We need a benchtop soldering robot for customers who still hand-solder connectors, wires and through-hole parts on small boards and modules. An operator loads a jig, presses start, and the machine brings the iron and the solder wire to each joint. Travel is 300 x 300 mm across the work and 100 mm up and down, with 5 kg on the table and 2 kg on the tool shaft, iron included. Jigs stand up to 60 mm above the table. The iron has to turn through at least 270 degrees and be set by hand anywhere from 5 to 20 degrees off vertical. We want 500 mm/s across the work, and the tip back on the same spot within 0.05 mm.

It should feed 0.5 to 1.0 mm wire at 40 mm/s or more and hold the tip at up to 500 °C. Boards vary in height by up to 3 mm, and the tip mustn't press on a pad with more than 4 N. The stop button must take power off the motors and the iron, and they stay off until someone resets them. If the power fails, the hot tip mustn't sink onto the work.

It runs on 220 V single phase, on a normal factory bench with flux fumes and solder splashes around. Keep everything, controller included, within 700 mm wide, 700 mm deep and 850 mm high, and under 50 kg so two people can lift it. Plan for about 400 machines a year. How it's made and who supplies it is up to you.

The designer's answer:

**What the 2 kg and the 500 mm/s ask for**

The head carries the lift, the turning axis, the wire feeder and a reel. I estimate 10 kg in all with 2 kg on the shaft; it still has to be weighed. At 3 m/s² that takes 30 N, plus about 5 N of friction. The head then reaches 500 mm/s in 0.17 s and 42 mm. The table moves about 1.5 kg plus the 5 kg load, so it needs less. Soldering itself loads the machine with only a few newtons.

**A fixed bridge over a moving table**

A travelling gantry would leave the work at rest, but it would carry beam and columns too: roughly 18 kg, or 54 N at the same acceleration. I fix the bridge, move the table front to back (Y) and the head across (X). The table sweeps 440 mm inside a base 503 mm deep, so the moving table costs no bench space.

The columns are hollow, 30 x 104 mm, with about 174,000 mm⁴ against sideways bending. With rigid joints the head's 30 N sways them by 30 x 335³ / (24 x 69,000 x 174,000) = 0.004 mm. The joints therefore matter more than the walls. Each column has four M6 bolts and two dowels into the base, and five M5 bolts and two dowels into the beam.

**Belts across, a screw for the lift**

A 10 mm lead screw would have to turn at 3,000 rpm for 500 mm/s, too fast for a stepper with useful torque. A 20-tooth pulley on a 3 mm pitch belt moves 60 mm a turn, so 500 rpm is enough. The 1.2 N m motor gives 1.2 / 0.00955 = 126 N at standstill; its torque at 500 rpm on 24 V must be tested.

X and Y share one drive: two 15 mm rails 60 mm apart, four blocks, and the belt in a channel between them. Even if all 10 kg hung at the shaft, 114 mm from the rail seats, the overhang would load each block with 100 x 114 / 60 / 2 = 95 N, little for this size.

Each belt is set to 35 N a strand, which puts 70 N on the motor's shaft. With the head close to the motor and pulling away, the short strand goes slack at about 36 N. That sets the 3 m/s² limit; a head of more than 10 kg must accelerate less.

**A tip that stays up without power**

The lift uses a 12 mm ball screw of 10 mm lead, driven 1:1 by the same motor type. Such a screw runs backwards under load. A brake would hold it, but adds a part that must be powered to release. I use a tension spring instead. Wound from 1.6 mm wire, it pulls 39 N at the top and 110 N at the bottom, against 19 N of weight with the iron alone and 35 N with the full 2 kg.

The spring's upper post stands 20 mm out of the back plate. On a plain 6 mm foot, bending alone would press the aluminium with 2,200 / 17 = 130 MPa. A 9 mm collar makes that 2,200 / 69 = 32 MPa.

The belt's 70 N acts 30 mm above the upper screw bearing. With the bearings 25 mm apart, that one sees 70 x 55 / 25 = 154 N and the lower one 84 N. They are angular contact bearings, preloaded over two ground spacers.

**Turning and tilting the iron**

A 0.45 N m motor drives the shaft 3:1, for 1.35 N m at standstill; I count on 1.2. The shaft is 16 mm thick, and two 6001 bearings 73 mm apart carry it on 12 mm seats. The range is 300 degrees, and a pin stops the shaft at 161 degrees either way, before the iron's lead winds up.

A slotted arc of 215 mm radius sets the tilt from 2 to 20.5 degrees, locked by two screws. A single pivot at the clamp would be simpler, but would swing the tip much further for each degree.

The iron rides on a small sprung rail with 4 mm of float. The floating parts weigh about 2 N and the spring adds up to about 1 N.

**Feeding soft wire**

The feeder sits on the head, so its tube doesn't have to follow the X travel. A knurled 33.8 mm wheel and a pressure roller are geared together, so both sides of the wire are driven. Their rims stand 0.2 mm apart. Thin wire runs on the roller's plain end; for thick wire the roller is turned over to its groove. The spring gives about 10 N, which the lever raises to 10 x 47 / 20 = 24 N on the wire.

**Making 400 a year**

Long parts are aluminium 6063 extrusions: sides, Y bed, deck planks, console, Y cover, columns, beam and X cover. That is eight dies, because left and right parts are one profile turned end for end. The sides alone use 400 m a year. Rail seats and motor pilot are milled in one set-up, so the profile's own straightness doesn't matter there.

Saddle, table, carriage and iron mount are milled from 6061 plate, with the faces for the rail blocks cut last. The head's cover, the rear panel and the controller's case are laser-cut and bent, which needs no tooling and asks for plain bends with reliefs. Shafts, rollers and bearing spacers are turned.

**Stop circuit, heat and cables**

A 350 W, 24 V supply feeds the motors through a relay on the stop board. One contact of the stop button drops that relay and a second one in the heater's mains lead; both stay off until reset. The other contact tells the motion card.

The 150 W iron draws 4.2 A at 36 V from a regulator for 50 to 500 °C in its own box on the left column. A drag chain takes the cables from the beam to the head. The iron plugs in under the rear of the head, so it can be changed without opening anything. Beam and head carry no mains.

**Assembly and service**

The base and Y drive come first. The X drive is built into the beam on the bench. Beam and right column are then pushed sideways onto the base's dowels, and the left column follows. Electronics go in from below on one tray. Back plate, lift and shaft follow, then cover with feeder, chain, iron and controller. A hatch behind the beam reaches the X motor, and holes in the back plate let a key free the X belt with the head in place.

**Check against the brief**

- Travel: met at a fixed iron angle, 306 x 307 x 102 mm between buffers. The tip stands 63 mm above the arc's centre, so it circles as the shaft turns. The width reachable at every angle falls to about 280 mm at 12 degrees of tilt and 263 mm at 20. This is missed for work that needs all angles at the edges. Curing it takes 300 - 263 = 37 mm more travel in X and Y; does the buyer have such work?
- Loads of 5 kg and 2 kg: met by blocks and bearings. The head's overhang puts 95 N on a block rated for over 5,000 N at rest, and the hardest-loaded bearing takes 154 N of over 1,000 N. Motor torque at speed to be tested.
- 500 mm/s: to be tested, at 3 m/s².
- 270 degrees: met with 300, over the whole of X. At the end of X the left column's corner is √(40² + 88²) = 96.7 mm from the shaft's axis. At full tilt a hanger with square corners would reach 101 mm and meet it. With its upper corner cut off and the arc ending close behind its screws, they reach 93 mm.
- Tilt of 5 to 20 degrees: met with 2 to 20.5. A new tilt moves the tip about 1.1 mm a degree, so points must be taught again.
- 0.05 mm: to be tested. The motors run without encoders, and the shaft has no lower bush. At 12 mm on 10 mm seats it would give about 0.06 mm at the tip for each newton sideways: 0.037 mm from below the bearings and 0.023 mm from between them. One newton would thus be too much. At 16 mm on 12 mm seats it gives 0.037 x (12/16)⁴ + 0.023 x (10/12)⁴ = 0.023 mm.
- Jigs of 60 mm: met; the tip rises at least 80 mm above the table. It can also sink up to 21 mm below the table top, so the soldering program must limit it.
- Wire: met for size, 0.4 to 1.2 mm. The speed is set at 53 mm/s for the 40 asked; whether soft wire follows through the looped tube without slipping is to be tested.
- 500 °C: at the top of the regulator's range; whether the iron holds it while soldering is to be tested.
- Pad force: about 3 N over 4 mm of float; drag of lead and tube to be tested.
- Stop: missed after a single fault. The button cuts both paths, but each has a single relay, which can weld and leave the power on. It needs a second one in series, both with force-guided contacts checked at reset. Their types, the wiring of the check contacts and their room on board and tray have to be worked out; the model doesn't have them.
- Power failure: met for the iron alone, by 39 - 19 = 20 N at the top. With the full 2 kg it isn't shown: 39 - 35 = 4 N is left, which the spring's tolerance and my estimate of the weight can use up. The moving parts must be weighed, and the spring ordered with a least force at the top above that weight. A spring of 1.4 mm wire would pull only 20 N there and let that load sink. At the bottom the spring lifts the iron alone with 110 - 19 = 91 N, so the top buffer must be tested with a power cut there. The spring's end loops then see about 1,300 MPa, so its life must be tested too.
- 220 V single phase: met; the supply and the heater's transformer are both made for it.
- Size: met, 620 mm wide at rest and about 645 mm when the drag chain's loop passes the right column, about 635 mm deep over the heater cable, and 738 mm high. If the buyer needs the edges at all angles, the longer X travel makes the width 645 + 37 = 682 mm, and the longer Y travel makes the depth 635 + 37 = 672 mm.
- Mass: estimated at 40 kg, to be weighed.
- Flux and splashes: covers shield the belts, but beyond the rail blocks' own wipers no seals are specified. That this is enough isn't shown: rails and ball screw must be run in flux fumes before release, and get seals or bellows if they foul.

**Still to do**

1. Work out the second relays of the stop circuit. They hold up the release.
2. Get the buyer's answer about the edges before ordering rails.

design.py (build123d, millimetres) builds the pieces and their assembly, and ends with product, the parts list, where each made piece names the folder of its shop programs. Part 1 of 4:

FILE: design.py
"""Benchtop soldering robot: a table in Y under a fixed bridge, a head in X, a shaft in Z and R, and a wire feeder."""
import cmath
import functools
import math
import re

from build123d import *


# ---------------------------------------------------------------- sizes
# Base; y = 0 is the console's rear face
BASE_HALF, BASE_LEN, BASE_Z, DECK_Z = 215, 503, 20, 110
DECK_T, SIDE_TOP_W, BED_HALF = 4, 24, 118
SIDE_FLANGE_W, SIDE_FLANGE_T, SIDE_WALL, SIDE_BEAD = 38, 6, 6, 11
GROOVE_Z, GROOVE_H, GROOVE_DEPTH, TONGUE_T, LIP_Z = 102.3, 3.3, 4, 3, 99  # tongue and groove of the deck
PLANK_X = (BED_HALF + BASE_HALF - SIDE_TOP_W) / 2
MEMBER_HALF, MEMBER_T, MEMBER_YS = 203.5, 12, (6, 402)
DUCT_D, DUCT_XS, DUCT_Z = 25, (-150, -70, 70, 150), 52  # cable holes of the cross members
SHEET, THICK_SHEET = 1.2, 2
WASHER_T = 0.5
TRAY_Z = BASE_Z - THICK_SHEET
SUPPLY_XY, CARD_XY, BOARD_XY, EARTH_XY, RELAY_XY = (-112, 275), (-90, 85), (108, 90), (-90, 450), (-48, 452)
DRIVER_X, DRIVER_YS = 108, (175, 221, 267, 313, 359)  # feed, R, Z, X, Y
INLET_X, FAN_X, REAR_Z, REAR_EARTH_X = -150, 120, 62, -105
BOARD_L, BOARD_W, BOARD_T, BOARD_R, BOARD_HOLES, STANDOFF_H = 100, 100, 1.6, 2, (92, 92), 10
TERMINALS = {"supply": (-43, 6), "monitor": (-42, 22), **{name: (13 * k - 26, -43) for k, name in enumerate(("card", "fan", "stop", "reset", "heater"))},
             **{f"driver {k + 1}": (14 * k - 28, 43) for k in range(5)}}  # of the stop board
# Console
CAP_T, CONSOLE_Z, CONSOLE_WALL, CONSOLE_BACK = 3, 5, 3, 5
CONSOLE_TOP_W, NOSE_Y, NOSE_Z, APRON_Y = 16, -61.5, 55, -46
CONSOLE_HALF = BASE_HALF - CAP_T
CAP_PORTS = ((-13, 104.5), (-4.5, 84), (-56, 59), (-4.5, 27), (-41.5, 9.5))
BUTTON_DOWN, BUTTON_X, BUTTON_PITCH, BUTTON_D, STOP_D = 32, -63, 45, 19, 16
SOCKET_Z, ROCKER_XS, USB_X, DSUB_X = 24, (-151, -105), 94, 150
ROCKER_CUT, USB_CUT, DSUB_CUT, INLET_CUT = (22, 19), (14, 7), (20, 11.4), (28, 32)
STOP_KEYWAY = (1.7, 9.8)  # width and reach, IEC 60947-5-1
CONSOLE_SLOT_ZS, CONSOLE_WINDOW, WINDOW_DEPTH = (37, 67), ((-81, 180), (18, 78)), 9  # in the rear wall; a socket wrench reaches each button's nut along its axis
# Belt module of X and Y: x along the travel, z = 0 on top of the rail blocks
RAIL_OFFSET, RAIL_LEN, BLOCK_OFFSET, CARRIAGE_LEN = 30, 420, 27, 104
X_RANGE, Y_RANGE = (-136, 170), (-160, 147)  # from buffer to buffer; the working travel is 300
# A buffer gives 5 at most. At its first touch the belt anchor is 6 from switch or pulley, and the blocks are 8 from the rails' ends.
SEAT_Z, SEAT_T, SEAT_STOCK, FLOOR_Z, MOTOR_Z, CHANNEL_HALF, CHANNEL_WALL = -16, 6, 1, -29, -34, 20, 8
MOTOR_X, IDLER_X, SENSOR_X, TENSION_Y, CARRIER_T, CARRIER_XS = 184, -195, -174.5, -20, 10, (-9, 7)
IDLER_SLOT = (8, 5.5)  # travel, width
PULLEY_R, PULLEY_LEAD, PULLEY_LIFT, BELT_T, BELT_W, BELT_Z = 9.2, 60, 4, 1.3, 15, -21
BELT_BLOCK_L, BELT_BLOCK_T, BELT_BLOCK_H, BELT_PITCH, TOOTH_H, RIB_W = 24, 10, 27, 3, 1.3, 1
IDLER_Z, IDLER_H, IDLER_FLANGE_D, IDLER_FLANGE_T, IDLER_BORE = -22.5, 18, 24, 1.2, 11.03  # two 685 bearings, set in retaining compound
AXLE_HOLE, AXLE_FOOT_D, AXLE_FOOT_H, AXLE_SHOULDER_D, SHIM_T = 5.1, 12, 5, 6.8, 0.5
IDLER_BEARING_W, BUFFER_D, BUFFER_H, TALL_BUFFER_H, BUFFER_THREAD = 5, 10, 10, 12, 5
IDLER_SPACER = (AXLE_SHOULDER_D, AXLE_HOLE, IDLER_H - 2 * IDLER_BEARING_W)
Y_BUFFER_PITCH, Y_BUFFER_GRIP, Y_BUFFER_POST, Z_BUFFER_POST = 17, 4, 32, 18
SWITCH_H, SWITCH_SLOT, SENSOR_Y = 12, (6, 6), -0.5  # slot: width and depth
LEAD_HOLE_D, LEAD_BORE, LEAD_HOLE_Y = 14, 10, -10.5  # the grommet of the home switch's lead
# Guides: rail width and height, hole pitch; block width, length, assembled height, holes along and across; counterbore of the rail, depth of the threads
MGN15 = dict(w=15, h=10, pitch=40, block_w=32, block_l=42, top=16, holes=(20, 25), sink=4.5, thread=4)
MGN9 = dict(w=9, h=6.5, pitch=20, block_w=20, block_l=29, top=10, holes=(10, 15), sink=3.5, thread=3)
BLOCK_GRIP = 4.5  # keeps the screws 0.5 short of the end of an MGN15 block's threads
# Motors
NEMA23 = dict(side=57, length=56, holes=47.14, pilot=38.1, shaft=6.35, out=24, flat=2.7, rotor=36)
NEMA17 = dict(side=42, length=48, holes=31, pilot=22, shaft=5, out=24, flat=2, rotor=25)
# Y axis
Y_MID, Y_Z, Y_POSE, TROUGH_HALF = 259, 111.5, 7, 50
YCOVER_HALF, YCOVER_TOP, YCOVER_SKIRT, YCOVER_T, YCOVER_END, YCOVER_PORT = 54, 137.5, 119, 2.5, 487, (50, 133.5)
END_BLOCK_HALF, END_BLOCK_T, SADDLE_T, SADDLE_POST = 46.5, 10, 6, 56
TABLE_W, TABLE_L, TABLE_T, TABLE_Z, TABLE_GRID = 164, 132, 10, 144, (18, 19, 9, 7)
# Bridge
COLUMN_W, COLUMN_D, COLUMN_Y, COLUMN_Z, BRIDGE_TOP = 30, 104, 382, 2, 524
COLUMN_WALL, COLUMN_SKIN, COLUMN_DUCT_Y, COLUMN_EARTH_Y, BEAM_DOWEL_Z = 6, 4, 455, 419, -46
X_Y, X_Z, BEAM_HALF, BEAM_WALL, BEAM_PORT = 392, 477, 47, 4, 38.5
BEAM_BACK, BEAM_PORT_ZS = X_Y - COLUMN_Y - COLUMN_D, (-26, -53, -82)
XCOVER_HALF, XCOVER_EDGE, XCOVER_CROWN, XCOVER_SCREW = 36, 2.5, 7, 25
CARRIAGE_T, FIN_T, HARNESS_X, HARNESS_Y, HARNESS_SLOT = 8, 10, -185, 459.5, (20, 16)
STRIKER_T, STRIKER_W, STRIKER_H = 3, 14, BUFFER_D / 2  # behind the carriage's corners
# Head, about its own middle
HEAD_X, HEAD_HALF, HEAD_R = -17, 61, 18
HEAD_FRONT, HEAD_REAR, HOOD_REAR, HEAD_Z, HOOD_Z, HEAD_TOP = 243, 373, 461, 423, 628, 738
HEAD_IN = HEAD_HALF - SHEET
PLATE_T, PLATE_Z, PLATE_TOP, HEAD_FLOOR_T = 10, 429, 700, 4
PLATE_Y = HEAD_REAR - PLATE_T
SHAFT_U, SHAFT_Y, SHAFT_D, SHAFT_Z = -22, 294, 16, 370
HARNESS_U, PLATE_DUCT_Z, IRON_SOCKET_Y, CLIP_Y, CLIP_ZS, CLIP_RISE = -42, 673, 395, 350, (500, 436), 3.5  # cable ways
# Z axis
Z_RANGE, Z_RAIL_LEN, Z_RAIL_MID, Z_BLOCK_ZS = (-69, 33), 220, 540, (532, 576)  # the working travel is 100
SCREW_U, SCREW_Y, SCREW_LEAD, Z_BELT_SPAN = 22, 322, 10, 90
Z_BEARING = (8, 22, 7)  # 708A, back to back and 25 apart: the belt's 70 N loads them with 154 and 84 N
SUPPORT_Z, SUPPORT_H, SUPPORT_W, SUPPORT_NOSE, SUPPORT_BORE, SUPPORT_SEAT, SUPPORT_MOUTH = 659, 35, 40, 16, Z_BEARING[1], 32, 18.5
SUPPORT_TOP = SUPPORT_Z + SUPPORT_H
RETAINER_T, NIP, Z_HOME_LEAD = 3, 0.4, 1.5  # the bearings stand proud by NIP, so that the retainer clamps them
Z_COLLAR = (11.5, 8.1, 4)  # outside, bore, length
Z_PRELOAD = 0.02  # the inner spacer is ground so much shorter than the outer
Z_OUTER_SPACER = (SUPPORT_BORE - 0.1, SUPPORT_MOUTH, SUPPORT_SEAT - 2 * Z_BEARING[2])
Z_INNER_SPACER = (*Z_COLLAR[:2], Z_OUTER_SPACER[2] - Z_PRELOAD)
SHELF_Z, SLIDE_T, SLIDE_LEG_T, SLIDE_XS, SLIDE_FRONT, SLIDE_DROP = 590, 8, 8.5, (-24, 68), -35.5, 80
SLIDE_BACK = PLATE_Y - MGN15["top"] - SHAFT_Y
SLIDE_ANGLE, SWITCH_POCKET = (90, 10), 4  # the stock angle's legs and wall; the R home switch is sunk under its flag
SHELF_END = SLIDE_BACK - SLIDE_LEG_T - 2  # of its milled underside
SPRING_U, SPRING_Y, SPRING_ZS = -53, 343, (516, 726)
# It pulls 39 N at the top and 110 N at the bottom, against 19 N with the iron and 35 N with 2 kg: without power the tip does not sink onto the work.
BALANCE = dict(wire=1.6, outer=12, loop=9.4, coils=85, free=151, initial=18)
# R axis, heights from the shelf's underside
R_RANGE, R_MOTOR_XY, R_PULLEY_RS, R_BELT_Z, R_FLAG_Z, R_FLAG_R = (-150, 150), (46.8, -12), (18.85, 6.1), 20, 17.3, 28
R_FLAG_W, R_PIN_R = 16, 29.5  # the flag's edge meets the stop pin squarely, and the flag then still covers its home switch
HOUSING_D, HOUSING_L, HOUSING_FLANGE_D, HOUSING_FLANGE_T, HOUSING_BORE, HOUSING_LIP, HOUSING_MOUTH = 33, 85, 46, 5, 28, 4, 22
WAVE = dict(outer=27.5, inner=22, t=0.4, free=2.6, fitted=2)  # under the lower bearing; it preloads both with 70 N
R_SHOULDER = HOUSING_LIP - HOUSING_L + WAVE["fitted"]
JOURNAL_D, BEARING_W, PILOT_DEPTH, SHAFT_TOP, SHAFT_THREAD, SHAFT_FLAT = 10, 8, 2, 42, 8, (16.5, 4)  # the flat: from where, and how far off the axis
BEARING_SEAT_D = 12  # the shaft in its bearings; above them it steps down to JOURNAL_D
R_COLLAR = (16, 10.1, R_FLAG_Z - PILOT_DEPTH)
R_SLEEVE = (R_COLLAR[0], BEARING_SEAT_D + 0.1, PILOT_DEPTH - R_SHOULDER - 2 * BEARING_W)
# Iron group; lengths run along the iron from the centre of the arc
CLAMP_HALF, CLAMP_FRONT, CLAMP_H, CLAMP_LEG, CLAMP_LEG_Y, SLIT = 13, -19, 17, 23, 13, 2
CLAMP_FLOOR, CLAMP_FLAT = 2, (6, 12, 7)  # the shaft stands on a shoulder, and a set screw bears in its notch
ARC_Z, ARC_R, ARC_W, ARC_Y, ARC_T, ARC_ENDS, ARC_SLOT, TILT = 143, 215, 22, 23, 6, (-14.5, 14.5), (-10.5, 12), 12
ARC_SCREW_ANGLES, NUT_CHANNEL_W, NUT_CHANNEL_DEPTH = (2, -2), 7.2, 3.5
TILT_RANGE = (ARC_SCREW_ANGLES[0] - ARC_SLOT[1], ARC_SCREW_ANGLES[1] - ARC_SLOT[0])
# At full tilt, hanger and arc reach 93 from the shaft's axis; the left column's corner comes no nearer than 96.7.
HANGER_Y, HANGER_HALF, HANGER_T, MOUNT_Z = ARC_Y + ARC_T, 17, 6, 127
HANGER_CUT = (10, 26)  # off its upper corner, across and down
FLOAT_Y, FLOAT_T, FLOAT_HALF, FLOAT_TOP, FLOAT_BLOCK_Z, FLOAT_TRAVEL = 13, 6, 16, 190, 146, 4
LUG_X, PIN_X, LOWER_LUG, UPPER_LUG = -26, -21.5, (133, 139), (155, 160)
TIP_SPRING = dict(wire=0.4, outer=5.6, coils=12, free=19, fitted=UPPER_LUG[0] - LOWER_LUG[1])  # 0.5 to 1 N; with the iron's weight, under 3 N on the pad
IRON_D, TIP_Z, IRON_TOP, GRIP_Z, GRIP_H, GRIP_PITCH, SPARE_GRIP_Z = 16, 63, 213, 160, 10, 23.5, 180
RING_T, ROD_X, ROD_D, ROD_ZS, ROD_HOLE = 3, 30, 3, (87, 153), 3.1
BARRELS, BARREL_D, BARREL_ZS = ((ROD_X, 92), (23.5, 75)), 8, (-6, 7)
# Feeder: origin on the wheel's axis in the plate's face, y up, z to the front
FEED_Y, FEED_Z, FEED_XS, FEED_YS, FEED_T = 287, 590, (-37, 24), (-37, 55), 16
BRACKET_T, BRACKET_YS, BRACKET_ZS = 6, (-79, 120), (-44, 8)
SPOOL_D, SPOOL_L, SPOOL_AT, SPOOL_GROOVE, SPOOL_RING = 15, 96, (102, -7), 83, 1.6
GEAR_MODULE, WHEEL_TEETH, ROLLER_TEETH, GEAR_T, BACKLASH = 1, 34, 18, 4, 0.08
ROLLER_X = -GEAR_MODULE * (WHEEL_TEETH + ROLLER_TEETH) / 2
WHEEL_BORE, WHEEL_HUB_D = NEMA17["shaft"] + 0.02, 11
WHEEL_D, WHEEL_T, ROLLER_D, ROLLER_L = 33.8, 12, 17.8, 13  # the rims are 0.2 apart and run at one speed
# Wire of 0.4 to 0.8 runs on the roller's plain end. For 0.9 to 1.3 the roller is turned over, so that the wire runs in its groove.
# Either way the gears part by 0.6 at most, and their contact ratio stays over 1. To thread wire, the knob is backed off until the spring is slack.
ROLLER_GROOVE = (1.5, 0.5)  # width, depth
MOTOR_POCKET_Z, PIVOT_BORE = -8, 4.03
ROLLER_BORE, ROLLER_HUB_D, ROLLER_SEAT, ROLLER_FLAT, ROLLER_LIFT = 6, 10, 5.6, 4.5, 0.2
PIVOT_Y, LEVER_LEN, LEVER_W, LEVER_TAIL, LEVER_PLAY, POCKET_Z, PRESS_Y = 20, 49, 8, 4.5, 2, -6, -27
POSTS, POST_D, POST_NECK, POST_L, WIRE_X, WIRE_Z = ((-10.5, 45), (-5, 27)), 11, 7, 13, -17.3, 9
OUTLET_XS, OUTLET_TOP, OUTLET_T = (-30.5, -10.5), -18, 18
KNOB_X, KNOB_D, KNOB_L, KNOB_THREAD, KNOB_BORE, KNOB_DEPTH = -29, 9, 26, 11.5, 5, 18
FEED_SPRING = dict(wire=0.6, outer=4.6, coils=16, free=27, fitted=ROLLER_X + LEVER_W / 2 - LEVER_TAIL - KNOB_X + KNOB_DEPTH)
# Temperature controller, from its front right lower corner
BOX_W, BOX_D, BOX_H, BOX_Y, BOX_Z, BOX_GAP = 107, 134, 267, 387, 143, 8
DISPLAY_AT, DISPLAY_CUT, KEY_DROP, KEY_PITCH, BOX_ROCKER = (-56, 195), (30, 16), 25, 19, (-28, 95)
BOX_DUCT_Y, BOX_DUCT_Z, HEATER_SOCKET, BOX_EARTH = 65, 115, (-30, 235), (40, 128)
BOX_LIP, BOX_LIP_ZS = 16, (30, BOX_H - 30)  # behind the lid's front and rear walls
# Drag chain: the heading of each link from the fixed end
CHAIN_PITCH, CHAIN_H, CHAIN_W, CHAIN_X, CHAIN_Y, CHAIN_BEND = 30, 18, 34, -135, 481, 42
CHAIN_HEADINGS = (0,) * 9 + (15, 52, 80, 108, 132, 148, 160, 170, 176, 180, 180)
CHAIN_LYING = 6  # links that never leave the beam
CHAIN_BRACKET_U, CHAIN_BRACKET_W, CHAIN_BRACKET_H = 12, 40, 26
# Pendant
PENDANT_XY, PENDANT_L, PENDANT_W, PENDANT_GRIP, PENDANT_H, PENDANT_SPLIT = (146.5, -13), 219, 126, 88, 26, 14
KEYPAD, SCREEN = ((74, 114), 3, 0, 63), ((108, 62), 1.5, 0, 175)  # size, corner radius, x, y
KEYS = [(13 * column, 15 + 10 * row) for row in range(7) for column in range(-2, 3)] + [(x, y) for x in (-26, 8) for y in (91, 101, 111)] + [(x, y) for x in (-9, 25) for y in (96, 108)]
# Screws: pitch, clearance hole, cap head, counterbore, key
METRIC = {3: (0.5, 3.4, 5.5, 6, 2.5), 4: (0.7, 4.5, 7, 7.5, 3), 5: (0.8, 5.5, 8.5, 9.5, 4), 6: (1, 6.6, 10, 11, 5)}
CAP, BUTTON, FLAT, GRUB = "ISO4762", "ISO7380", "ISO10642", "ISO4026"
PX, NX, PY, NY, PZ, NZ = (1, 0, 0), (-1, 0, 0), (0, 1, 0), (0, -1, 0), (0, 0, 1), (0, 0, -1)
PIN_PRESS = 0.02  # a dowel's hole is reamed so much under
DOWEL_D, DOWEL_L, DOWEL_DEPTH = 4, 12, 8
DOWEL_TIGHT, DOWEL_SLIP = DOWEL_D - PIN_PRESS, DOWEL_D + 0.03
BOND_GAP = 0.03  # of a seat that is set in retaining compound
CUT = Mode.SUBTRACT


# ---------------------------------------------------------------- places
def facing(point, z, x=None):
    return Location(Plane(point, x_dir=x, z_dir=z))


def grid(dx, dy, z, x=0, y=0):
    """The corners of a rectangle; two points if one side is 0."""
    return [(x + a, y + b, z) for a in sorted({-dx / 2, dx / 2}) for b in sorted({-dy / 2, dy / 2})]


def rail_holes(length, guide):
    count = int((length - 12) // guide["pitch"]) + 1
    return [(k - (count - 1) / 2) * guide["pitch"] for k in range(count)]


def on_arc(angle, radius):
    return -radius * math.sin(math.radians(angle)), radius * math.cos(math.radians(angle))


def chain_pins(headings):
    pins = [complex(CHAIN_X, BRIDGE_TOP + CHAIN_H / 2)]
    for heading in headings:
        pins.append(pins[-1] + cmath.rect(CHAIN_PITCH, math.radians(heading)))
    return pins


ORIGIN, UPRIGHT, HALF_TURN = Location(), Rot(90, 0, 0), Rot(0, 0, 180)
AT_SIDES = [Pos(s * BASE_HALF, 0, 0) for s in (1, -1)]
AT_PLANKS = [Pos(s * PLANK_X, 0, 0) for s in (1, -1)]
AT_MEMBERS = [Pos(0, y, 0) for y in MEMBER_YS]
AT_TRAY, AT_REAR = Pos(0, 0, TRAY_Z), Pos(0, BASE_LEN, REAR_Z) * UPRIGHT
AT_CAPS = [Pos(s * CONSOLE_HALF, 0, 0) for s in (1, -1)]
AT_SLOPE = Pos(0, -CONSOLE_TOP_W, DECK_Z) * Rot(45, 0, 0) * Pos(0, -BUTTON_DOWN, 0)
AT_APRON = Pos(0, APRON_Y, SOCKET_Z) * UPRIGHT
*AT_BUTTONS, AT_STOP = [AT_SLOPE * Pos(BUTTON_X + k * BUTTON_PITCH, 0, 0) for k in range(6)]
AT_Y, AT_X = facing((0, Y_MID, Y_Z), PZ, PY), facing((0, X_Y, X_Z), NY, NX)
AT_SADDLE, AT_CARRIAGE = AT_Y * Pos(Y_POSE, 0, 0), AT_X * Pos(-HEAD_X, 0, 0)
MODULES, MOVERS = [AT_Y, AT_X], [AT_SADDLE, AT_CARRIAGE]
AT_TABLE = Pos(0, Y_MID + Y_POSE, TABLE_Z)
AT_Y_ENDS = [Pos(0, THICK_SHEET, 0), Pos(0, YCOVER_END - THICK_SHEET, 0) * HALF_TURN]
AT_COLUMNS = [Pos(s * BASE_HALF, COLUMN_Y, 0) for s in (1, -1)]
AT_COLUMN_CAPS = [Pos(s * BASE_HALF, COLUMN_Y + COLUMN_D / 2, BRIDGE_TOP - THICK_SHEET) * Rot(0, 0, 90 - 90 * s) for s in (1, -1)]
AT_XCOVER, AT_HATCH = AT_X * Pos(0, 0, X_Y - COLUMN_Y), AT_X * Pos(MOTOR_X, 0, BEAM_BACK - SHEET)
AT_HEAD = Pos(HEAD_X, 0, 0)
AT_PLATE, AT_TOP = AT_HEAD * Pos(0, PLATE_Y, PLATE_Z), AT_HEAD * Pos(0, PLATE_Y, PLATE_TOP)
AT_COVER, AT_LID, AT_FLOOR = (AT_HEAD * Pos(0, HEAD_FRONT, z) for z in (HEAD_Z, HEAD_TOP - SHEET, PLATE_Z - HEAD_FLOOR_T))
AT_BACK = AT_HEAD * Pos(0, HOOD_REAR, HOOD_Z)
AT_SUPPORT = AT_HEAD * Pos(SCREW_U, SCREW_Y, SUPPORT_TOP)
AT_Z_RAIL = AT_HEAD * facing((SHAFT_U, PLATE_Y, Z_RAIL_MID), NY, PZ)
AT_SLIDE, AT_CLAMP, AT_ARC = (AT_HEAD * Pos(SHAFT_U, SHAFT_Y, z) for z in (SHELF_Z, SHAFT_Z, ARC_Z))
AT_IRON = AT_ARC * Rot(0, -TILT, 0)
AT_FLOAT_RAIL = AT_IRON * facing((0, HANGER_Y, UPPER_LUG[0]), NY, PZ)
AT_FLOAT_BLOCK = AT_IRON * facing((0, HANGER_Y, FLOAT_BLOCK_Z), NY, PZ)
AT_GRIPS = [AT_IRON * Pos(0, 0, GRIP_Z) * turn for turn in (ORIGIN, HALF_TURN)]
AT_RING = AT_IRON * Pos(0, 0, MOUNT_Z)
NEEDLE_WAY = Vector(-BARRELS[1][0], 0, TIP_Z + 1 - BARRELS[1][1]).normalized()
AT_BARRELS = [AT_IRON * facing((x, 0, z), NY, way) for (x, z), way in zip(BARRELS, (PZ, NEEDLE_WAY))]
AT_FEEDER = AT_HEAD * Pos(-HEAD_HALF - BRACKET_T - FEED_XS[1], FEED_Y, FEED_Z) * UPRIGHT
WHEEL_TURN = Rot(0, 0, 4.5 * 360 / WHEEL_TEETH)  # a gap faces the roller's tooth
AT_GEAR, AT_WHEEL = (AT_FEEDER * Pos(0, 0, z) * WHEEL_TURN for z in (1, 1 + GEAR_T))
AT_ROLLER = AT_FEEDER * Pos(ROLLER_X, 0, ROLLER_LIFT)
AT_RIM = AT_ROLLER * Pos(0, 0, ROLLER_SEAT)
AT_LEVER = AT_FEEDER * Pos(ROLLER_X, PIVOT_Y, POCKET_Z)
AT_KNOB = AT_FEEDER * facing((KNOB_X, PRESS_Y, POCKET_Z - LEVER_W / 2), NX)
AT_SPOOL = AT_FEEDER * facing((FEED_XS[1], *SPOOL_AT), NX)
AT_BIG_MOTORS = [m * Pos(MOTOR_X, 0, MOTOR_Z) for m in MODULES] + [AT_HEAD * Pos(SCREW_U, SCREW_Y + Z_BELT_SPAN, PLATE_TOP)]
AT_SMALL_MOTORS = [AT_SLIDE * Pos(*R_MOTOR_XY, 0) * Rot(0, 0, 90), AT_FEEDER * Pos(0, 0, MOTOR_POCKET_Z) * Rot(0, 0, -90)]
AT_PULLEYS = [m * Pos(0, 0, PULLEY_LIFT) for m in (*AT_BIG_MOTORS, AT_HEAD * Pos(SCREW_U, SCREW_Y, PLATE_TOP))]
AT_IDLERS = [m * Pos(IDLER_X, 0, IDLER_Z) for m in MODULES]
AT_AXLES = [m * Pos(IDLER_X, 0, FLOOR_Z) for m in MODULES]
AT_CARRIERS = [m * Pos(IDLER_X, 0, MOTOR_Z) * Rot(0, 0, turn) for m, turn in zip(MODULES, (90, 0))]
FLAG_Y, Z_FLAG_DROP, FLAG_REACH = PULLEY_R - BELT_BLOCK_T, 55, 24
AT_FLAGS = [m * facing((0, FLAG_Y, -17), NY, PX) for m in MOVERS] + [AT_SLIDE * facing((SLIDE_XS[1], SLIDE_BACK - SLIDE_T / 2, -Z_FLAG_DROP), PX, NZ)]
AT_SENSORS = [m * Pos(SENSOR_X, SENSOR_Y, FLOOR_Z) for m in MODULES] + [
    AT_SLIDE * facing((SLIDE_XS[1] + SHEET / 2, PLATE_Y - SHAFT_Y, FLAG_REACH - Z_FLAG_DROP + Z_RANGE[1] - Z_HOME_LEAD), NY, PZ), AT_SLIDE * Pos(0, R_FLAG_R, SLIDE_T - SWITCH_POCKET)]
AT_SHAFT, AT_R_FLAG = AT_SLIDE * HALF_TURN, AT_SLIDE * Pos(0, 0, R_FLAG_Z) * Rot(0, 0, 90 - R_RANGE[1])
AT_R_PULLEY, AT_R_PINION = AT_SHAFT * Pos(0, 0, R_FLAG_Z + SHEET), AT_SMALL_MOTORS[0] * Pos(0, 0, 11)
AT_R_PIN = AT_SLIDE * Pos(*on_arc(180 - R_RANGE[1], R_PIN_R), 0)
AT_BOX = Pos(-BASE_HALF - COLUMN_W - BOX_GAP, BOX_Y, BOX_Z)
AT_FACE = AT_BOX * UPRIGHT
AT_DISPLAY = AT_FACE * Pos(*DISPLAY_AT, -STANDOFF_H)
AT_HEATER_CARD = AT_BOX * facing((-STANDOFF_H, 85, 205), NX, PZ)
AT_TRANSFORMER = AT_BOX * Pos(-50, 72, SHEET)
AT_HEATER_SOCKET = AT_BOX * facing((HEATER_SOCKET[0], BOX_D, HEATER_SOCKET[1]), PY)
AT_IRON_SOCKET = AT_HEAD * facing((HARNESS_U, IRON_SOCKET_Y, HOOD_Z), NZ)
AT_CLIPS = [AT_HEAD * facing((-HEAD_HALF, CLIP_Y, z), NX, PZ) for z in CLIP_ZS]
AT_RELAY = Pos(*RELAY_XY, BASE_Z)
AT_BUSHES = [m * facing((x, -MEMBER_T / 2, DUCT_Z), PY) for m in AT_MEMBERS for x in DUCT_XS[:2]] + [facing((-BASE_HALF - COLUMN_WALL, COLUMN_DUCT_Y, REAR_Z), PX)]  # wherever mains passes metal
AT_STUDS = [AT_TRAY * Pos(*EARTH_XY, 0), AT_REAR * Pos(REAR_EARTH_X, 0, -SHEET), AT_BOX * facing((0, *BOX_EARTH), NX), AT_BOX * facing((-BOX_W, *BOX_EARTH), PX)]  # protective earth
AT_LEAD_HOLES = [m * Pos(SENSOR_X + 14, LEAD_HOLE_Y, MOTOR_Z) for m in MODULES]
CHAIN_PINS = chain_pins(CHAIN_HEADINGS)
AT_LINKS = [Pos(p.real, CHAIN_Y, p.imag) * Rot(0, -a, 0) for p, a in zip(CHAIN_PINS, CHAIN_HEADINGS)]
AT_CHAIN_BRACKET = AT_HEAD * Pos(0, HOOD_REAR, CHAIN_PINS[-1].imag + CHAIN_H / 2)
AT_PENDANT = Pos(*PENDANT_XY, DECK_Z)
# Dowels, in the face of their joint: pressed into the piece below it, a slip fit in the one above
SIDE_DOWELS = [[facing((s * BASE_HALF, y, z), (s, 0, 0)) for y, z in ((418, 95), (450, 29.5))] for s in (1, -1)]
BEAM_DOWELS = [[facing((s * BASE_HALF, X_Y - BEAM_DOWEL_Z, X_Z + z), (s, 0, 0)) for z in (BEAM_PORT, -BEAM_PORT)] for s in (1, -1)]
CARRIAGE_DOWELS = [AT_HEAD * facing((24, HEAD_REAR, X_Z + s * (BEAM_HALF - FIN_T / 2)), NY) for s in (1, -1)]
SUPPORT_DOWELS = [AT_SUPPORT * facing((x, PLATE_Y - SCREW_Y, -SUPPORT_H / 2), NY) for x in (-13, 13)]
RAIL_DOWELS = [AT_Z_RAIL * Pos(x, -(MGN15["w"] + DOWEL_D) / 2, 0) for x in (-80, 80)]  # the Z rail is pushed against these


# ---------------------------------------------------------------- screw patterns
class Screws:
    """One pattern of like screws. It places the screws and gives the holes of both pieces.
    points: under the heads, in each of the frames; out: the way that the heads face; grip: what is clamped; sink: counterbore."""
    every = []

    def __init__(self, name, standard, d, length, grip, frames, points, out, body="frame", sink=0, mirrored=False, finish="blackened steel"):
        self.name, self.standard, self.d, self.length, self.grip, self.sink, self.finish = name, standard, d, length, grip, sink, finish
        frames = frames if isinstance(frames, list) else [frames]
        self.sets = [[frame * facing((s * x, y, z), (s * out[0], *out[1:])) for x, y, z in points] for frame in frames for s in ((1, -1) if mirrored else (1,))]
        self.seats = [seat for seats in self.sets for seat in seats]
        self.bodies = body if isinstance(body, list) else [body] * len(self.sets)
        if standard:
            Screws.every.append(self)

    def names(self, k):
        count = len(self.sets[k])
        return [f"{self.name}-{k * count + n + 1}" for n in range(count)]

    def placed(self):
        return [seat * make_screw(self.standard, self.d, self.length) for seat in self.seats]

    def under(self, piece, depth=None):
        """A nut or standoff on each screw, facing it from the far side of the grip."""
        return [seat * Pos(0, 0, -(depth or self.grip)) * (ORIGIN if depth else Rot(180, 0, 0)) * piece for seat in self.seats]


MOVING = ["table", "head"]
BLOCK_HOLES = [p[:2] for x, y, _ in grid(2 * BLOCK_OFFSET, 2 * RAIL_OFFSET, 0) for p in grid(*MGN15["holes"], 0, x, y)]
BELT_BLOCK_Y, MID_PLATE = PULLEY_R - (BELT_BLOCK_T + TOOTH_H) / 2, PLATE_Y + PLATE_T / 2
MEMBER_SCREWS = Screws("Member screw", FLAT, 4, 16, SIDE_FLANGE_T, ORIGIN, [(x, y, BASE_Z) for x in (184, 196) for y in MEMBER_YS], NZ, mirrored=True)
BED_SCREWS = Screws("Bed screw", FLAT, 4, 12, FLOOR_Z - MOTOR_Z, AT_MEMBERS, grid(20, 0, Y_Z + FLOOR_Z), PZ)
TRAY_SCREWS = Screws("Tray screw", BUTTON, 4, 8, THICK_SHEET, ORIGIN, [(192, y, TRAY_Z) for y in (22, 175, 330, 490)], NZ, mirrored=True)
FOOT_STUDS = Screws("Foot", None, 6, 8, THICK_SHEET, ORIGIN, [(185, y, TRAY_Z) for y in (50, 440)], NZ, mirrored=True)
REAR_SCREWS = Screws("Rear panel screw", BUTTON, 4, 8, SHEET + WASHER_T, ORIGIN, [(x, BASE_LEN + SHEET + WASHER_T, z) for x, z in ((209.5, 26), (209.5, 95), (PLANK_X, 103.5))], PY, mirrored=True)
CONSOLE_SCREWS = Screws("Console screw", CAP, 4, 20, MEMBER_T, ORIGIN, [(190, MEMBER_T, z) for z in (33, 71)], PY, mirrored=True)
CAP_SCREWS = Screws("End cap screw", FLAT, 3, 10, CAP_T, ORIGIN, [(BASE_HALF, y, z) for y, z in CAP_PORTS], PX, mirrored=True)
USB_SCREWS = Screws("USB screw", BUTTON, 3, 8, CONSOLE_WALL, AT_APRON, grid(27, 0, 0, USB_X), PZ)
JACK_POSTS = Screws("Jack post", None, 3, 6, 1, AT_APRON, grid(25, 0, 1, DSUB_X), PZ)
SUPPLY_SCREWS = Screws("Supply screw", BUTTON, 4, 6, THICK_SHEET, ORIGIN, grid(50, 150, TRAY_Z, *SUPPLY_XY), NZ)
DRIVER_SCREWS = Screws("Driver screw", BUTTON, 3, 8, 4 + THICK_SHEET, ORIGIN, [p for y in DRIVER_YS for p in grid(88, 0, BASE_Z + 4, DRIVER_X, y)], PZ)
RELAY_SCREWS = Screws("Relay screw", BUTTON, 3, 6, 2 + THICK_SHEET, AT_RELAY, grid(0, 38, 2), PZ)
CARD_SCREWS = Screws("Card screw", BUTTON, 3, 6, BOARD_T, Pos(0, 0, TRAY_Z + STANDOFF_H), grid(150, 90, BOARD_T, *CARD_XY) + grid(*BOARD_HOLES, BOARD_T, *BOARD_XY), PZ)
INLET_SCREWS = Screws("Inlet screw", BUTTON, 3, 8, 3 + SHEET, AT_REAR, grid(40, 0, -3 - SHEET, INLET_X), NZ)
FAN_SCREWS = Screws("Fan screw", BUTTON, 4, 20, 15 + SHEET, AT_REAR, grid(50, 50, -SHEET, FAN_X), NZ)
EARTH_SEATS = [facing((-135, 0, 92), PY), AT_Y * facing((90, 10, MOTOR_Z), NZ)] + [seat for s in (1, -1) for seat in (  # console and Y bed; each side, column and deck plank; masked from the anodising
    facing((s * (BASE_HALF - SIDE_WALL), 480, REAR_Z), (-s, 0, 0)), facing((s * BASE_HALF, COLUMN_EARTH_Y, REAR_Z), (-s, 0, 0)), facing((s * PLANK_X, 425, LIP_Z), NZ))]
EARTH_SCREWS = Screws("Earth screw", BUTTON, 4, 6, WASHER_T, EARTH_SEATS, [(0, 0, WASHER_T)], PZ, finish="zinc steel")
RAIL_SCREWS = Screws("Rail screw", CAP, 3, 12, 5.5, MODULES, [(x, s * RAIL_OFFSET, SEAT_Z + 5.5) for s in (-1, 1) for x in rail_holes(RAIL_LEN, MGN15)], PZ)
MOTOR_SCREWS = Screws("Motor screw", CAP, 4, 12, 5, AT_BIG_MOTORS, grid(NEMA23["holes"], NEMA23["holes"], -5), NZ, ["frame", "frame", "head"])
PULLEY_SCREWS = Screws("Pulley set screw, thread lock", GRUB, 4, 6, 0, AT_PULLEYS, [(NEMA23["flat"] + 6, 0, 3.75)], PX, ["Y rotor", "X rotor", "Z rotor", "Z screw"])
# Both long belts are set to 35 N a strand, Y with a spring balance and X with its screw; the axle screw then locks the idler.
AXLE_SCREWS = Screws("Idler axle screw", BUTTON, 5, 40, IDLER_Z + IDLER_H + SHIM_T - MOTOR_Z, AT_IDLERS, [(0, 0, IDLER_H + SHIM_T)], PZ)
CARRIER_SCREW = Screws("Y carrier screw", BUTTON, 5, 12, FLOOR_Z - MOTOR_Z, AT_AXLES[0], [(TENSION_Y, 0, 0)], PZ)
X_TENSION = Screws("X tension screw", CAP, 4, 60, 9 + COLUMN_W, AT_X, [(-BASE_HALF - COLUMN_W - 9, TENSION_Y, MOTOR_Z - CARRIER_T / 2)], NX, finish="zinc steel")
BELT_SCREWS = Screws("Belt clamp screw, thread lock", BUTTON, 3, 10, THICK_SHEET + BELT_T + TOOTH_H, MOVERS, [(0, PULLEY_R + BELT_T + THICK_SHEET, z) for z in (-4, -23)], PY, MOVING)
FLAG_SCREWS = Screws("Flag screw", BUTTON, 3, 6, SHEET, AT_FLAGS, grid(10, 0, SHEET), PZ, [*MOVING, "slide"])
SENSOR_SCREWS = Screws("Switch screw", BUTTON, 3, 6, 3, AT_SENSORS, grid(0, 19, 3), PZ, ["frame", "frame", "head", "slide"])
SADDLE_SCREWS = Screws("Saddle screw", CAP, 3, 8, BLOCK_GRIP, AT_SADDLE, [(x, y, BLOCK_GRIP) for x, y in BLOCK_HOLES], PZ, "table", sink=SADDLE_T - BLOCK_GRIP)
CARRIAGE_SCREWS = Screws("Carriage screw", CAP, 3, 8, BLOCK_GRIP, AT_CARRIAGE, [(x, y, BLOCK_GRIP) for x, y in BLOCK_HOLES], PZ, "head", sink=15)
BELT_BLOCK_SCREWS = Screws("Belt anchor screw", FLAT, 4, 16, SADDLE_T, [AT_SADDLE * Pos(0, 0, SADDLE_T)], grid(15, 0, 0, 0, BELT_BLOCK_Y), PZ, "table")
X_BLOCK_SCREWS = Screws("X anchor screw", FLAT, 4, 16, CARRIAGE_T, AT_CARRIAGE, grid(15, 0, CARRIAGE_T, 0, BELT_BLOCK_Y), PZ, "head")
TABLE_SCREWS = Screws("Table screw", CAP, 5, 16, 4.5, AT_TABLE, grid(124, 42, 4.5), PZ, "table", sink=5.5)
END_BLOCK_SCREWS = Screws("End block screw", CAP, 4, 40, 34, AT_Y_ENDS, grid(2 * RAIL_OFFSET, 0, Y_Z + SEAT_Z + 34, 0, END_BLOCK_T / 2), PZ, sink=5.5)
END_PLATE_SCREWS = Screws("End plate screw", BUTTON, 4, 8, THICK_SHEET, AT_Y_ENDS, grid(80, 0, 117, 0, -THICK_SHEET), NY)
YCOVER_SCREWS = Screws("Y cover screw", BUTTON, 3, 8, THICK_SHEET, AT_Y_ENDS, grid(2 * YCOVER_PORT[0], 0, YCOVER_PORT[1], 0, -THICK_SHEET), NY)
Y_BUFFER_HOLES = grid(Y_BUFFER_PITCH, 0, Y_Z + SADDLE_T / 2, 0, END_BLOCK_T - Y_BUFFER_GRIP)
FRONT_BUFFER = Screws("Y front buffer screw", CAP, 4, 40, Y_BUFFER_GRIP + Y_BUFFER_POST, AT_Y_ENDS[0], Y_BUFFER_HOLES, NY, sink=END_BLOCK_T - Y_BUFFER_GRIP)
REAR_BUFFER = Screws("Y rear buffer screw", CAP, 4, 8, Y_BUFFER_GRIP, AT_Y_ENDS[1], Y_BUFFER_HOLES, NY, sink=END_BLOCK_T - Y_BUFFER_GRIP)
X_BUFFERS = Screws("X buffer screw", CAP, 4, 10, COLUMN_WALL, ORIGIN, [(BASE_HALF + COLUMN_WALL, X_Y, X_Z + s * BEAM_PORT) for s in (1, -1)], PX, sink=COLUMN_W, mirrored=True)
TOP_BUFFER = Screws("Z top buffer screw", CAP, 4, 40, 36, AT_HEAD, [(SCREW_U, 344, SUPPORT_Z - Z_BUFFER_POST + 36)], PZ, "head", sink=18)
LOW_BUFFER = Screws("Z low buffer screw", BUTTON, 4, 8, HEAD_FLOOR_T, AT_HEAD, [(0, SPRING_Y, PLATE_Z - HEAD_FLOOR_T)], NZ, "head")
COLUMN_BOLTS = Screws("Column bolt", CAP, 6, 16, COLUMN_WALL, ORIGIN, [(BASE_HALF + COLUMN_WALL, y, z) for y in (401, 467) for z in (29.5, 95)], PX, sink=COLUMN_W, mirrored=True)
BEAM_BOLTS = Screws("Beam bolt", CAP, 5, 16, COLUMN_WALL, AT_X, [(BASE_HALF + COLUMN_WALL, s * BEAM_PORT, z) for s, zs in ((-1, BEAM_PORT_ZS), (1, BEAM_PORT_ZS[::2])) for z in zs], PX, sink=COLUMN_W, mirrored=True)
COLUMN_CAP_SCREWS = Screws("Column cap screw", BUTTON, 3, 8, THICK_SHEET, AT_COLUMN_CAPS, grid(0, COLUMN_D - 7.5, THICK_SHEET, 5), PZ)
XCOVER_SCREWS = Screws("X cover screw", BUTTON, 3, 8, 3.5, AT_XCOVER, grid(475, 2 * XCOVER_SCREW, 3.5), PZ, sink=4)
HATCH_SCREWS = Screws("Hatch screw, thread lock", BUTTON, 3, 6, SHEET, AT_HATCH, grid(40, 2 * BEAM_PORT, 0, -18), NZ)
PLATE_SCREWS = Screws("Back plate screw", CAP, 4, 12, 5, AT_HEAD, [(u, MID_PLATE, X_Z + s * (BEAM_HALF - FIN_T / 2)) for u in (-48, 0, 48) for s in (1, -1)], NY, "head", sink=5)
FLOOR_SCREWS = Screws("Head floor screw", BUTTON, 4, 10, HEAD_FLOOR_T, AT_HEAD, grid(68, 0, PLATE_Z - HEAD_FLOOR_T, 0, MID_PLATE), NZ, "head")
TOP_SCREWS = Screws("Top plate screw", CAP, 4, 20, PLATE_T, AT_HEAD, [(u, MID_PLATE, PLATE_TOP + PLATE_T) for u in (-32, 5, 42)], PZ, "head")
Z_RAIL_SCREWS = Screws("Z rail screw", CAP, 3, 12, 5.5, AT_Z_RAIL, [(x, 0, 5.5) for x in rail_holes(Z_RAIL_LEN, MGN15)], PZ, "head")
SLIDE_SCREWS = Screws("Z slide screw", CAP, 3, 12, SLIDE_LEG_T, AT_Z_RAIL, [p for z in Z_BLOCK_ZS for p in grid(*MGN15["holes"], MGN15["top"] + SLIDE_LEG_T, z - Z_RAIL_MID)], PZ, "slide")
SUPPORT_SCREWS = Screws("Support screw", CAP, 4, 20, PLATE_T, AT_SUPPORT, [p for z in (-8, 8 - SUPPORT_H) for p in grid(26, 0, z, 0, HEAD_REAR - SCREW_Y)], PY, "head")
RETAINER_SCREWS = Screws("Retainer screw, thread lock", BUTTON, 3, 8, RETAINER_T + NIP, AT_SUPPORT, grid(31, 0, RETAINER_T), PZ, "head")
NUT_HOLES = (27.7, 16)  # four holes on the 32 circle of a 1210 flange nut
NUT_SCREWS = Screws("Ball nut screw", CAP, 4, 16, 8, AT_HEAD, grid(*NUT_HOLES, SHELF_Z + SLIDE_T + 8, SCREW_U, SCREW_Y), PZ, "slide")
UPPER_POST = Screws("Upper spring post", None, 4, 7, 0, AT_HEAD, [(SPRING_U, PLATE_Y, SPRING_ZS[1])], NY)
LOWER_POST = Screws("Lower spring post", None, 4, 7, 0, AT_HEAD, [(SHAFT_U + SLIDE_XS[0], SPRING_Y, SPRING_ZS[0])], NX)
HOUSING_SCREWS = Screws("R housing screw", CAP, 3, 12, HOUSING_FLANGE_T, AT_SLIDE, grid(28, 28, -HOUSING_FLANGE_T), NZ, "slide")
R_MOTOR_SCREWS = Screws("R motor screw", CAP, 3, 12, SLIDE_T, AT_SMALL_MOTORS[0], grid(NEMA17["holes"], NEMA17["holes"], SLIDE_T), PZ, "slide")
R_SET_SCREWS = Screws("R set screw, thread lock", GRUB, 3, 6, 0, [AT_R_PULLEY * Pos(SHAFT_FLAT[1], 0, 12.5), AT_R_PINION * Pos(NEMA17["flat"], 0, 3.75)], [(6, 0, 0)], PX, ["spindle", "R rotor"])
COVER_SCREWS = Screws("Head cover screw", BUTTON, 3, 6, SHEET, AT_HEAD, [(HEAD_HALF, MID_PLATE, z) for z in (441, 525, 609, 694)], PX, "head", mirrored=True)
BACK_SCREWS = Screws("Head back screw, thread lock", BUTTON, 4, 8, SHEET, AT_HEAD, grid(90, 0, PLATE_TOP + PLATE_T / 2, 0, HOOD_REAR), PY, "head")
BRACKET_SCREWS = Screws("Chain bracket screw, thread lock", BUTTON, 4, 10, SHEET + THICK_SHEET, AT_HEAD, grid(24, 0, PLATE_TOP + PLATE_T / 2, CHAIN_BRACKET_U, HOOD_REAR + THICK_SHEET), PY, "head")
CHAIN_HOLES = grid(22, 0, 1.5 - CHAIN_H / 2, CHAIN_PITCH / 2, -7)
CHAIN_SCREWS = Screws("Chain screw", BUTTON, 3, 6, 1.5, AT_LINKS[0], CHAIN_HOLES, PZ)
CHAIN_END_SCREWS = Screws("Chain end screw", BUTTON, 3, 6, 1.5 + THICK_SHEET, AT_LINKS[-1], CHAIN_HOLES, PZ, "head")
PINCH_SCREW = Screws("Pinch screw", CAP, 4, 20, 10, AT_CLAMP, [(CLAMP_HALF - 4, -12.5, CLAMP_H / 2)], PX, "spindle", sink=4)
CLAMP_SET_SCREW = Screws("Clamp set screw, thread lock", GRUB, 4, 6, 0, AT_CLAMP, [(-CLAMP_HALF, 0, sum(CLAMP_FLAT[:2]) / 2)], NX, "spindle")
ARC_SCREWS = Screws("Arc screw", CAP, 4, 12, 9, AT_ARC, [(x, CLAMP_LEG_Y + 3.5, z) for x, z in (on_arc(a, ARC_R) for a in ARC_SCREW_ANGLES)], NY, "spindle", sink=3.5)
HANGER_SCREWS = Screws("Hanger screw", CAP, 3, 10, HANGER_T, AT_IRON, [(x, HANGER_Y + HANGER_T, z) for a in (-3, 1) for x, z in (on_arc(a, ARC_R - 7), on_arc(a, ARC_R + 7))], PY, "arc")
LUG_SCREWS = Screws("Lug screw", CAP, 3, 16, -HANGER_HALF - LUG_X, AT_IRON, [(LUG_X, HANGER_Y + HANGER_T / 2, z) for z in (145, 155)], NX, "arc")
FLOAT_RAIL_SCREWS = Screws("Iron rail screw", CAP, 3, 8, 3, AT_FLOAT_RAIL, [(x, 0, 3) for x in rail_holes(55, MGN9)], PZ, "arc")
FLOAT_SCREWS = Screws("Iron slide screw", CAP, 3, 6, 3.2, AT_FLOAT_BLOCK, grid(*MGN9["holes"], MGN9["top"] + 3.2), PZ, "iron", sink=2.8)
GUIDE_SCREW = Screws("Guide screw, thread lock", CAP, 3, 25, UPPER_LUG[1] - LOWER_LUG[1], AT_IRON, [(PIN_X, FLOAT_Y + FLOAT_T / 2, UPPER_LUG[1])], PZ, "iron", finish="stainless steel")
GRIP_SCREWS = Screws("Iron clamp screw", CAP, 3, 30, 2 * FLOAT_Y - 1.5, AT_IRON, grid(GRIP_PITCH, 0, GRIP_Z, 0, 1.5 - FLOAT_Y), NY, "iron", sink=1.5)
RING_SCREWS = Screws("Ring screw", BUTTON, 3, 8, RING_T, AT_RING, grid(18, 0, -RING_T, 0, FLOAT_Y + FLOAT_T / 2), NZ, "iron", finish="stainless steel")
ARM_SCREW = Screws("Rod arm screw", BUTTON, 3, 8, RING_T, AT_RING, [(14.5, 0, -RING_T)], NZ, "iron", finish="stainless steel")
ROD_SCREW = Screws("Rod set screw", GRUB, 3, 6, 0, AT_RING, [(ROD_X + ROD_D / 2 + 6, 0, 3)], PX, "iron")
SWIVEL_SCREWS = Screws("Swivel screw", BUTTON, 3, 8, RING_T, AT_BARRELS, [(0, 0, BARREL_ZS[1] + RING_T)], PZ, "iron", finish="stainless steel")
BARREL_SCREWS = Screws("Barrel screw", None, 3, 6, 0, AT_BARRELS, [(0, 0, -ROD_D / 2 - 6)], NZ)
FEEDER_SCREWS = Screws("Feeder screw", BUTTON, 3, 10, BRACKET_T + SHEET, AT_FEEDER, [(FEED_XS[1], y, z) for y in (-72, 115) for z in (2, -38)], NX, "head")
FEED_PLATE_SCREWS = Screws("Feeder plate screw", FLAT, 4, 16, BRACKET_T, AT_FEEDER, [(FEED_XS[1] + BRACKET_T, y, z) for y, z in ((-28, -FEED_T / 2), (40, -FEED_T / 2), SPOOL_AT)], PX, "head")
FEED_MOTOR_SCREWS = Screws("Feed motor screw", CAP, 3, 8, 4, AT_SMALL_MOTORS[1], grid(NEMA17["holes"], NEMA17["holes"], 4), PZ, "head", sink=4, finish="stainless steel")
WHEEL_SCREWS = Screws("Wheel screw", CAP, 3, 12, 8.5, AT_WHEEL, [(*on_arc(a, 11), 8.5) for a in (0, 120, 240)], PZ, "feed wheel", sink=3.5, finish="stainless steel")
WHEEL_SET_SCREW = Screws("Wheel set screw, thread lock", GRUB, 4, 12, -4, AT_WHEEL, [(0, -NEMA17["flat"] - 12, 7.5)], NY, "feed wheel")
ROLLER_SET_SCREW = Screws("Roller set screw", GRUB, 3, 4, -0.5, AT_RIM, [(-ROLLER_FLAT - 4, 0, ROLLER_L / 2)], NX, "roller")
POST_SCREWS = Screws("Post screw", CAP, 3, 20, POST_L, AT_FEEDER, [(x, y, POST_L) for x, y in POSTS], PZ, "head", finish="stainless steel")
OUTLET_SCREWS = Screws("Outlet screw", CAP, 3, 20, OUTLET_T - 3.5, AT_FEEDER, [(ROLLER_X, y, OUTLET_T - 3.5) for y in (-23, -31)], PZ, "head", sink=3.5)
HOOD_SCREWS = Screws("Hood screw", BUTTON, 3, 6, THICK_SHEET, AT_FEEDER, [(FEED_XS[0] - THICK_SHEET, y, -11) for y in (-5, 42)], NX, "head", finish="stainless steel")

BOX_SCREWS = Screws("Controller screw", CAP, 4, 16, WASHER_T + SHEET + BOX_GAP, AT_BOX, [(-SHEET - WASHER_T, y, z) for y in (22, 67) for z in (60, 145)], NX)
BOX_LID_SCREWS = Screws("Controller lid screw", BUTTON, 3, 6, 2 * SHEET, AT_BOX, [(-BOX_W, y, z) for y in (25, BOX_D - 25) for z in (10, BOX_H - 10)], NX)
BOX_REAR_SCREWS = Screws("Controller rear screw", BUTTON, 3, 6, 2 * SHEET, AT_BOX, [(-10.5, BOX_D, z) for z in (BOX_LIP_ZS[0] + 8, BOX_H / 2, BOX_LIP_ZS[1] - 8)], PY)
FACE_SCREWS = Screws("Face screw", BUTTON, 3, 6, SHEET + THICK_SHEET + WASHER_T, AT_FACE, grid(BOX_W - 18, BOX_H - 16, THICK_SHEET + WASHER_T, -BOX_W / 2, BOX_H / 2), PZ)
TRANSFORMER_SCREWS = Screws("Transformer screw", BUTTON, 4, 8, SHEET, AT_TRANSFORMER, grid(56, 80, -SHEET), NZ)
DISPLAY_SCREWS = Screws("Display screw", BUTTON, 3, 6, BOARD_T, AT_DISPLAY, grid(62, 50, -BOARD_T, 0, -10), NZ)
HEATER_SCREWS = Screws("Heater card screw", BUTTON, 3, 6, BOARD_T, AT_HEATER_CARD, grid(80, 60, BOARD_T), PZ)


# ---------------------------------------------------------------- features
def block(xs, ys, zs, mode=Mode.ADD):
    with Locations((min(xs), min(ys), min(zs))):
        Box(*(max(v) - min(v) for v in (xs, ys, zs)), align=Align.MIN, mode=mode)


def about(half, middle=0):
    return middle - half, middle + half


def rod(d, zs, at=((0, 0, 0),), mode=Mode.ADD):
    with Locations(*at), Locations((0, 0, sum(zs) / 2)):
        Cylinder(d / 2, abs(zs[1] - zs[0]), mode=mode)


def outline(points, r=0):
    """A sketch through corners (x, y) or (x, y, radius); r rounds those that give none."""
    with BuildSketch() as sketch:
        Polygon(*[p[:2] for p in points], align=None)
        radii = [p[2] if len(p) > 2 else r for p in points]
        for radius in sorted(set(radii) - {0}):
            corners = [p[:2] for p, own in zip(points, radii) if own == radius]
            fillet([v for v in sketch.vertices() if any(math.dist((v.X, v.Y), p) < 1e-4 for p in corners)], radius)
    return sketch.sketch


def rectangle(xs, ys, r=0):
    return outline([(xs[0], ys[0]), (xs[1], ys[0]), (xs[1], ys[1]), (xs[0], ys[1])], r)


def window(size, r=0, x=0, y=0):
    return rectangle(about(size[0] / 2, x), about(size[1] / 2, y), r)


def hexagon(af):
    return outline([on_arc(a + 30, af / math.sqrt(3)) for a in range(0, 360, 60)])


def slots(points, travel, d, angle=0):
    with BuildSketch() as sketch:
        with Locations(*[tuple(p)[:2] for p in points]):
            SlotCenterToCenter(travel, d, rotation=angle)
    return sketch.sketch


def hollow(outer, *rooms):
    with BuildSketch() as sketch:
        add(outer)
        add(rooms, mode=CUT)
    return sketch.sketch


def both_sides(half):
    return half + [(-p[0], *p[1:]) for p in reversed(half)]


def prism(sketch, span, axis="Z", mode=Mode.ADD):
    """Extrudes a sketch in (x, y) along Z, in (x, z) along Y, or in (y, z) along X."""
    plane, way = {"X": (Plane.YZ, PX), "Y": (Plane.XZ, PY), "Z": (Plane.XY, PZ)}[axis]
    extrude(Pos(Vector(way) * min(span)) * (plane * sketch), abs(span[1] - span[0]), dir=way, mode=mode)


def turned(points, mode=Mode.ADD):
    """Revolves (diameter, z) points about Z."""
    revolve(Plane.XZ * outline([(d / 2, z) for d, z in points]), Axis.Z, mode=mode)


def flange(start, along, out, width, leg, t=SHEET):
    """A square bend of inner radius t and its leg. start: on the sheet's outer face, where the bend begins; the leg rises along cross(along, out)."""
    with BuildSketch() as section:
        with Locations((0, 2 * t)):
            Circle(2 * t)
            Circle(t, mode=CUT)
        add(rectangle((0, 2 * t), (0, 2 * t)), mode=Mode.INTERSECT)
        add(rectangle((t, 2 * t), (2 * t, leg)))
    extrude(Plane(start, x_dir=out, z_dir=along) * section.sketch, width, dir=along)


def holes(part, frame, clear=(), tap=(), through=(), press=()):
    """The holes of screw patterns in a piece that stands at frame: clearance, blind tapped, tapped through, or for M3 press-in nuts."""
    box = part.part.bounding_box()

    def seats(screws, depth):
        own = [frame.inverse() * seat for seat in screws.seats]
        return [s for s in own if all(a - 2 < v < b + 2 for a, v, b in zip(box.min, (s * Pos(0, 0, -depth)).position, box.max))]

    for screws in clear:
        _, free, _, counterbore, _ = METRIC[screws.d]
        at = seats(screws, 0) or seats(screws, screws.grip)
        rod(free, (-screws.grip, 0), at, CUT)
        if screws.sink:
            rod(counterbore, (0, screws.sink), at, CUT)
        if screws.standard == FLAT:
            with Locations(*at):
                Cone(screws.d / 2, 1.12 * screws.d, 0.62 * screws.d, align=(Align.CENTER, Align.CENTER, Align.MAX), mode=CUT)
    for screws in tap:
        pitch, at = METRIC[screws.d][0], seats(screws, screws.grip)
        rod(screws.d, (-screws.length - 2 * pitch, -screws.grip), at, CUT)
        rod(screws.d - pitch, (-screws.length - 4 * pitch, -screws.grip), at, CUT)
    for screws, thickness in through:
        rod(screws.d, (-screws.grip - thickness, -screws.grip), seats(screws, screws.grip + thickness / 2), CUT)
    for screws, depth in press:
        rod(4.2, (-depth, THICK_SHEET - depth), seats(screws, depth), CUT)


def dowel_holes(frame, dowels, depth):
    """Reamed from the joint's face: a negative depth for the press fit, a positive one for the slip fit."""
    rod(DOWEL_SLIP if depth > 0 else DOWEL_TIGHT, (0, depth), own(frame, *dowels), CUT)


def gear_outline(teeth):
    """Involute teeth of 20 degrees, one centred on +x."""
    pitch_r, angle = GEAR_MODULE * teeth / 2, math.radians(20)
    base, tip, root = pitch_r * math.cos(angle), pitch_r + GEAR_MODULE, pitch_r - 1.25 * GEAR_MODULE

    def point(k, side, r):
        a = math.acos(min(base / r, 1))
        half = (math.pi * GEAR_MODULE / 2 - BACKLASH) / (2 * pitch_r) + math.tan(angle) - angle - math.tan(a) + a
        z = cmath.rect(r, 2 * math.pi * k / teeth + side * half)
        return z.real, z.imag

    edges = []
    for k in range(teeth):
        for side in (-1, 1):
            edges += [Edge.make_line(point(k, side, root), point(k, side, base)), Edge.make_three_point_arc(*(point(k, side, r) for r in (base, pitch_r, tip)))]
        edges += [Edge.make_line(point(k, -1, tip), point(k, 1, tip)), Edge.make_line(point(k, 1, root), point(k + 1, -1, root))]
    return Face(Wire(edges))


def own(frame, *places):
    return [frame.inverse() * place for place in places]


# ---------------------------------------------------------------- base
def side_profile():
    top, flange_z = SIDE_TOP_W, BASE_Z + SIDE_FLANGE_T
    inside = [(-SIDE_FLANGE_W, BASE_Z), (-SIDE_FLANGE_W, flange_z), (-SIDE_BEAD, flange_z), (-SIDE_BEAD, 35.5), (-SIDE_WALL, 38.5),
              (-SIDE_WALL, 86), (-SIDE_BEAD, 89), (-SIDE_BEAD, LIP_Z), (-top, LIP_Z)]
    groove = [(-top, GROOVE_Z), (GROOVE_DEPTH - top, GROOVE_Z), (GROOVE_DEPTH - top, GROOVE_Z + GROOVE_H), (-top, GROOVE_Z + GROOVE_H), (-top, DECK_Z)]
    t_slot = [(x - 12, z) for x, z in both_sides([(-2.5, DECK_Z), (-2.5, 108), (-4.5, 108), (-4.5, 104)])]
    lines = [p for z in (102, 88) for p in ((0, z + 1), (-1.5, z + 1), (-1.5, z - 1), (0, z - 1))]
    return outline(inside + groove + t_slot + [(0, DECK_Z, 2)] + lines + [(0, BASE_Z + 2), (-1.2, BASE_Z + 2), (-1.2, BASE_Z)], 0.4)


@functools.cache
def make_right_side():
    with BuildPart() as part:
        prism(side_profile(), (0, BASE_LEN), "Y")
        rod(DUCT_D + 1.5, (-12, 0), [facing((0, COLUMN_DUCT_Y, REAR_Z), PX)], CUT)  # passes the bush's barb
        rod(14, (-12, 0), [facing((0, COLUMN_EARTH_Y, REAR_Z), PX)], CUT)  # round the column's earth screw
        dowel_holes(AT_SIDES[0], SIDE_DOWELS[0], -SIDE_BEAD)
        holes(part, AT_SIDES[0], clear=[MEMBER_SCREWS], tap=[REAR_SCREWS], through=[(TRAY_SCREWS, SIDE_FLANGE_T), (FOOT_STUDS, SIDE_FLANGE_T), (COLUMN_BOLTS, SIDE_BEAD), (EARTH_SCREWS, SIDE_WALL)])
    return part.part


def mirrored(piece):
    with BuildPart() as part:
        add(piece)
        mirror(about=Plane.YZ, mode=Mode.REPLACE)
    return part.part


def make_left_side():
    return mirrored(make_right_side())


def make_cross_member():
    with BuildPart() as part:
        block(about(MEMBER_HALF), about(MEMBER_T / 2), (BASE_Z + SIDE_FLANGE_T, Y_Z + MOTOR_Z))
        rod(DUCT_D, about(MEMBER_T), [facing((x, 0, DUCT_Z), PY) for x in DUCT_XS], CUT)
        holes(part, AT_MEMBERS[0], clear=[CONSOLE_SCREWS], tap=[MEMBER_SCREWS, BED_SCREWS])
    return part.part
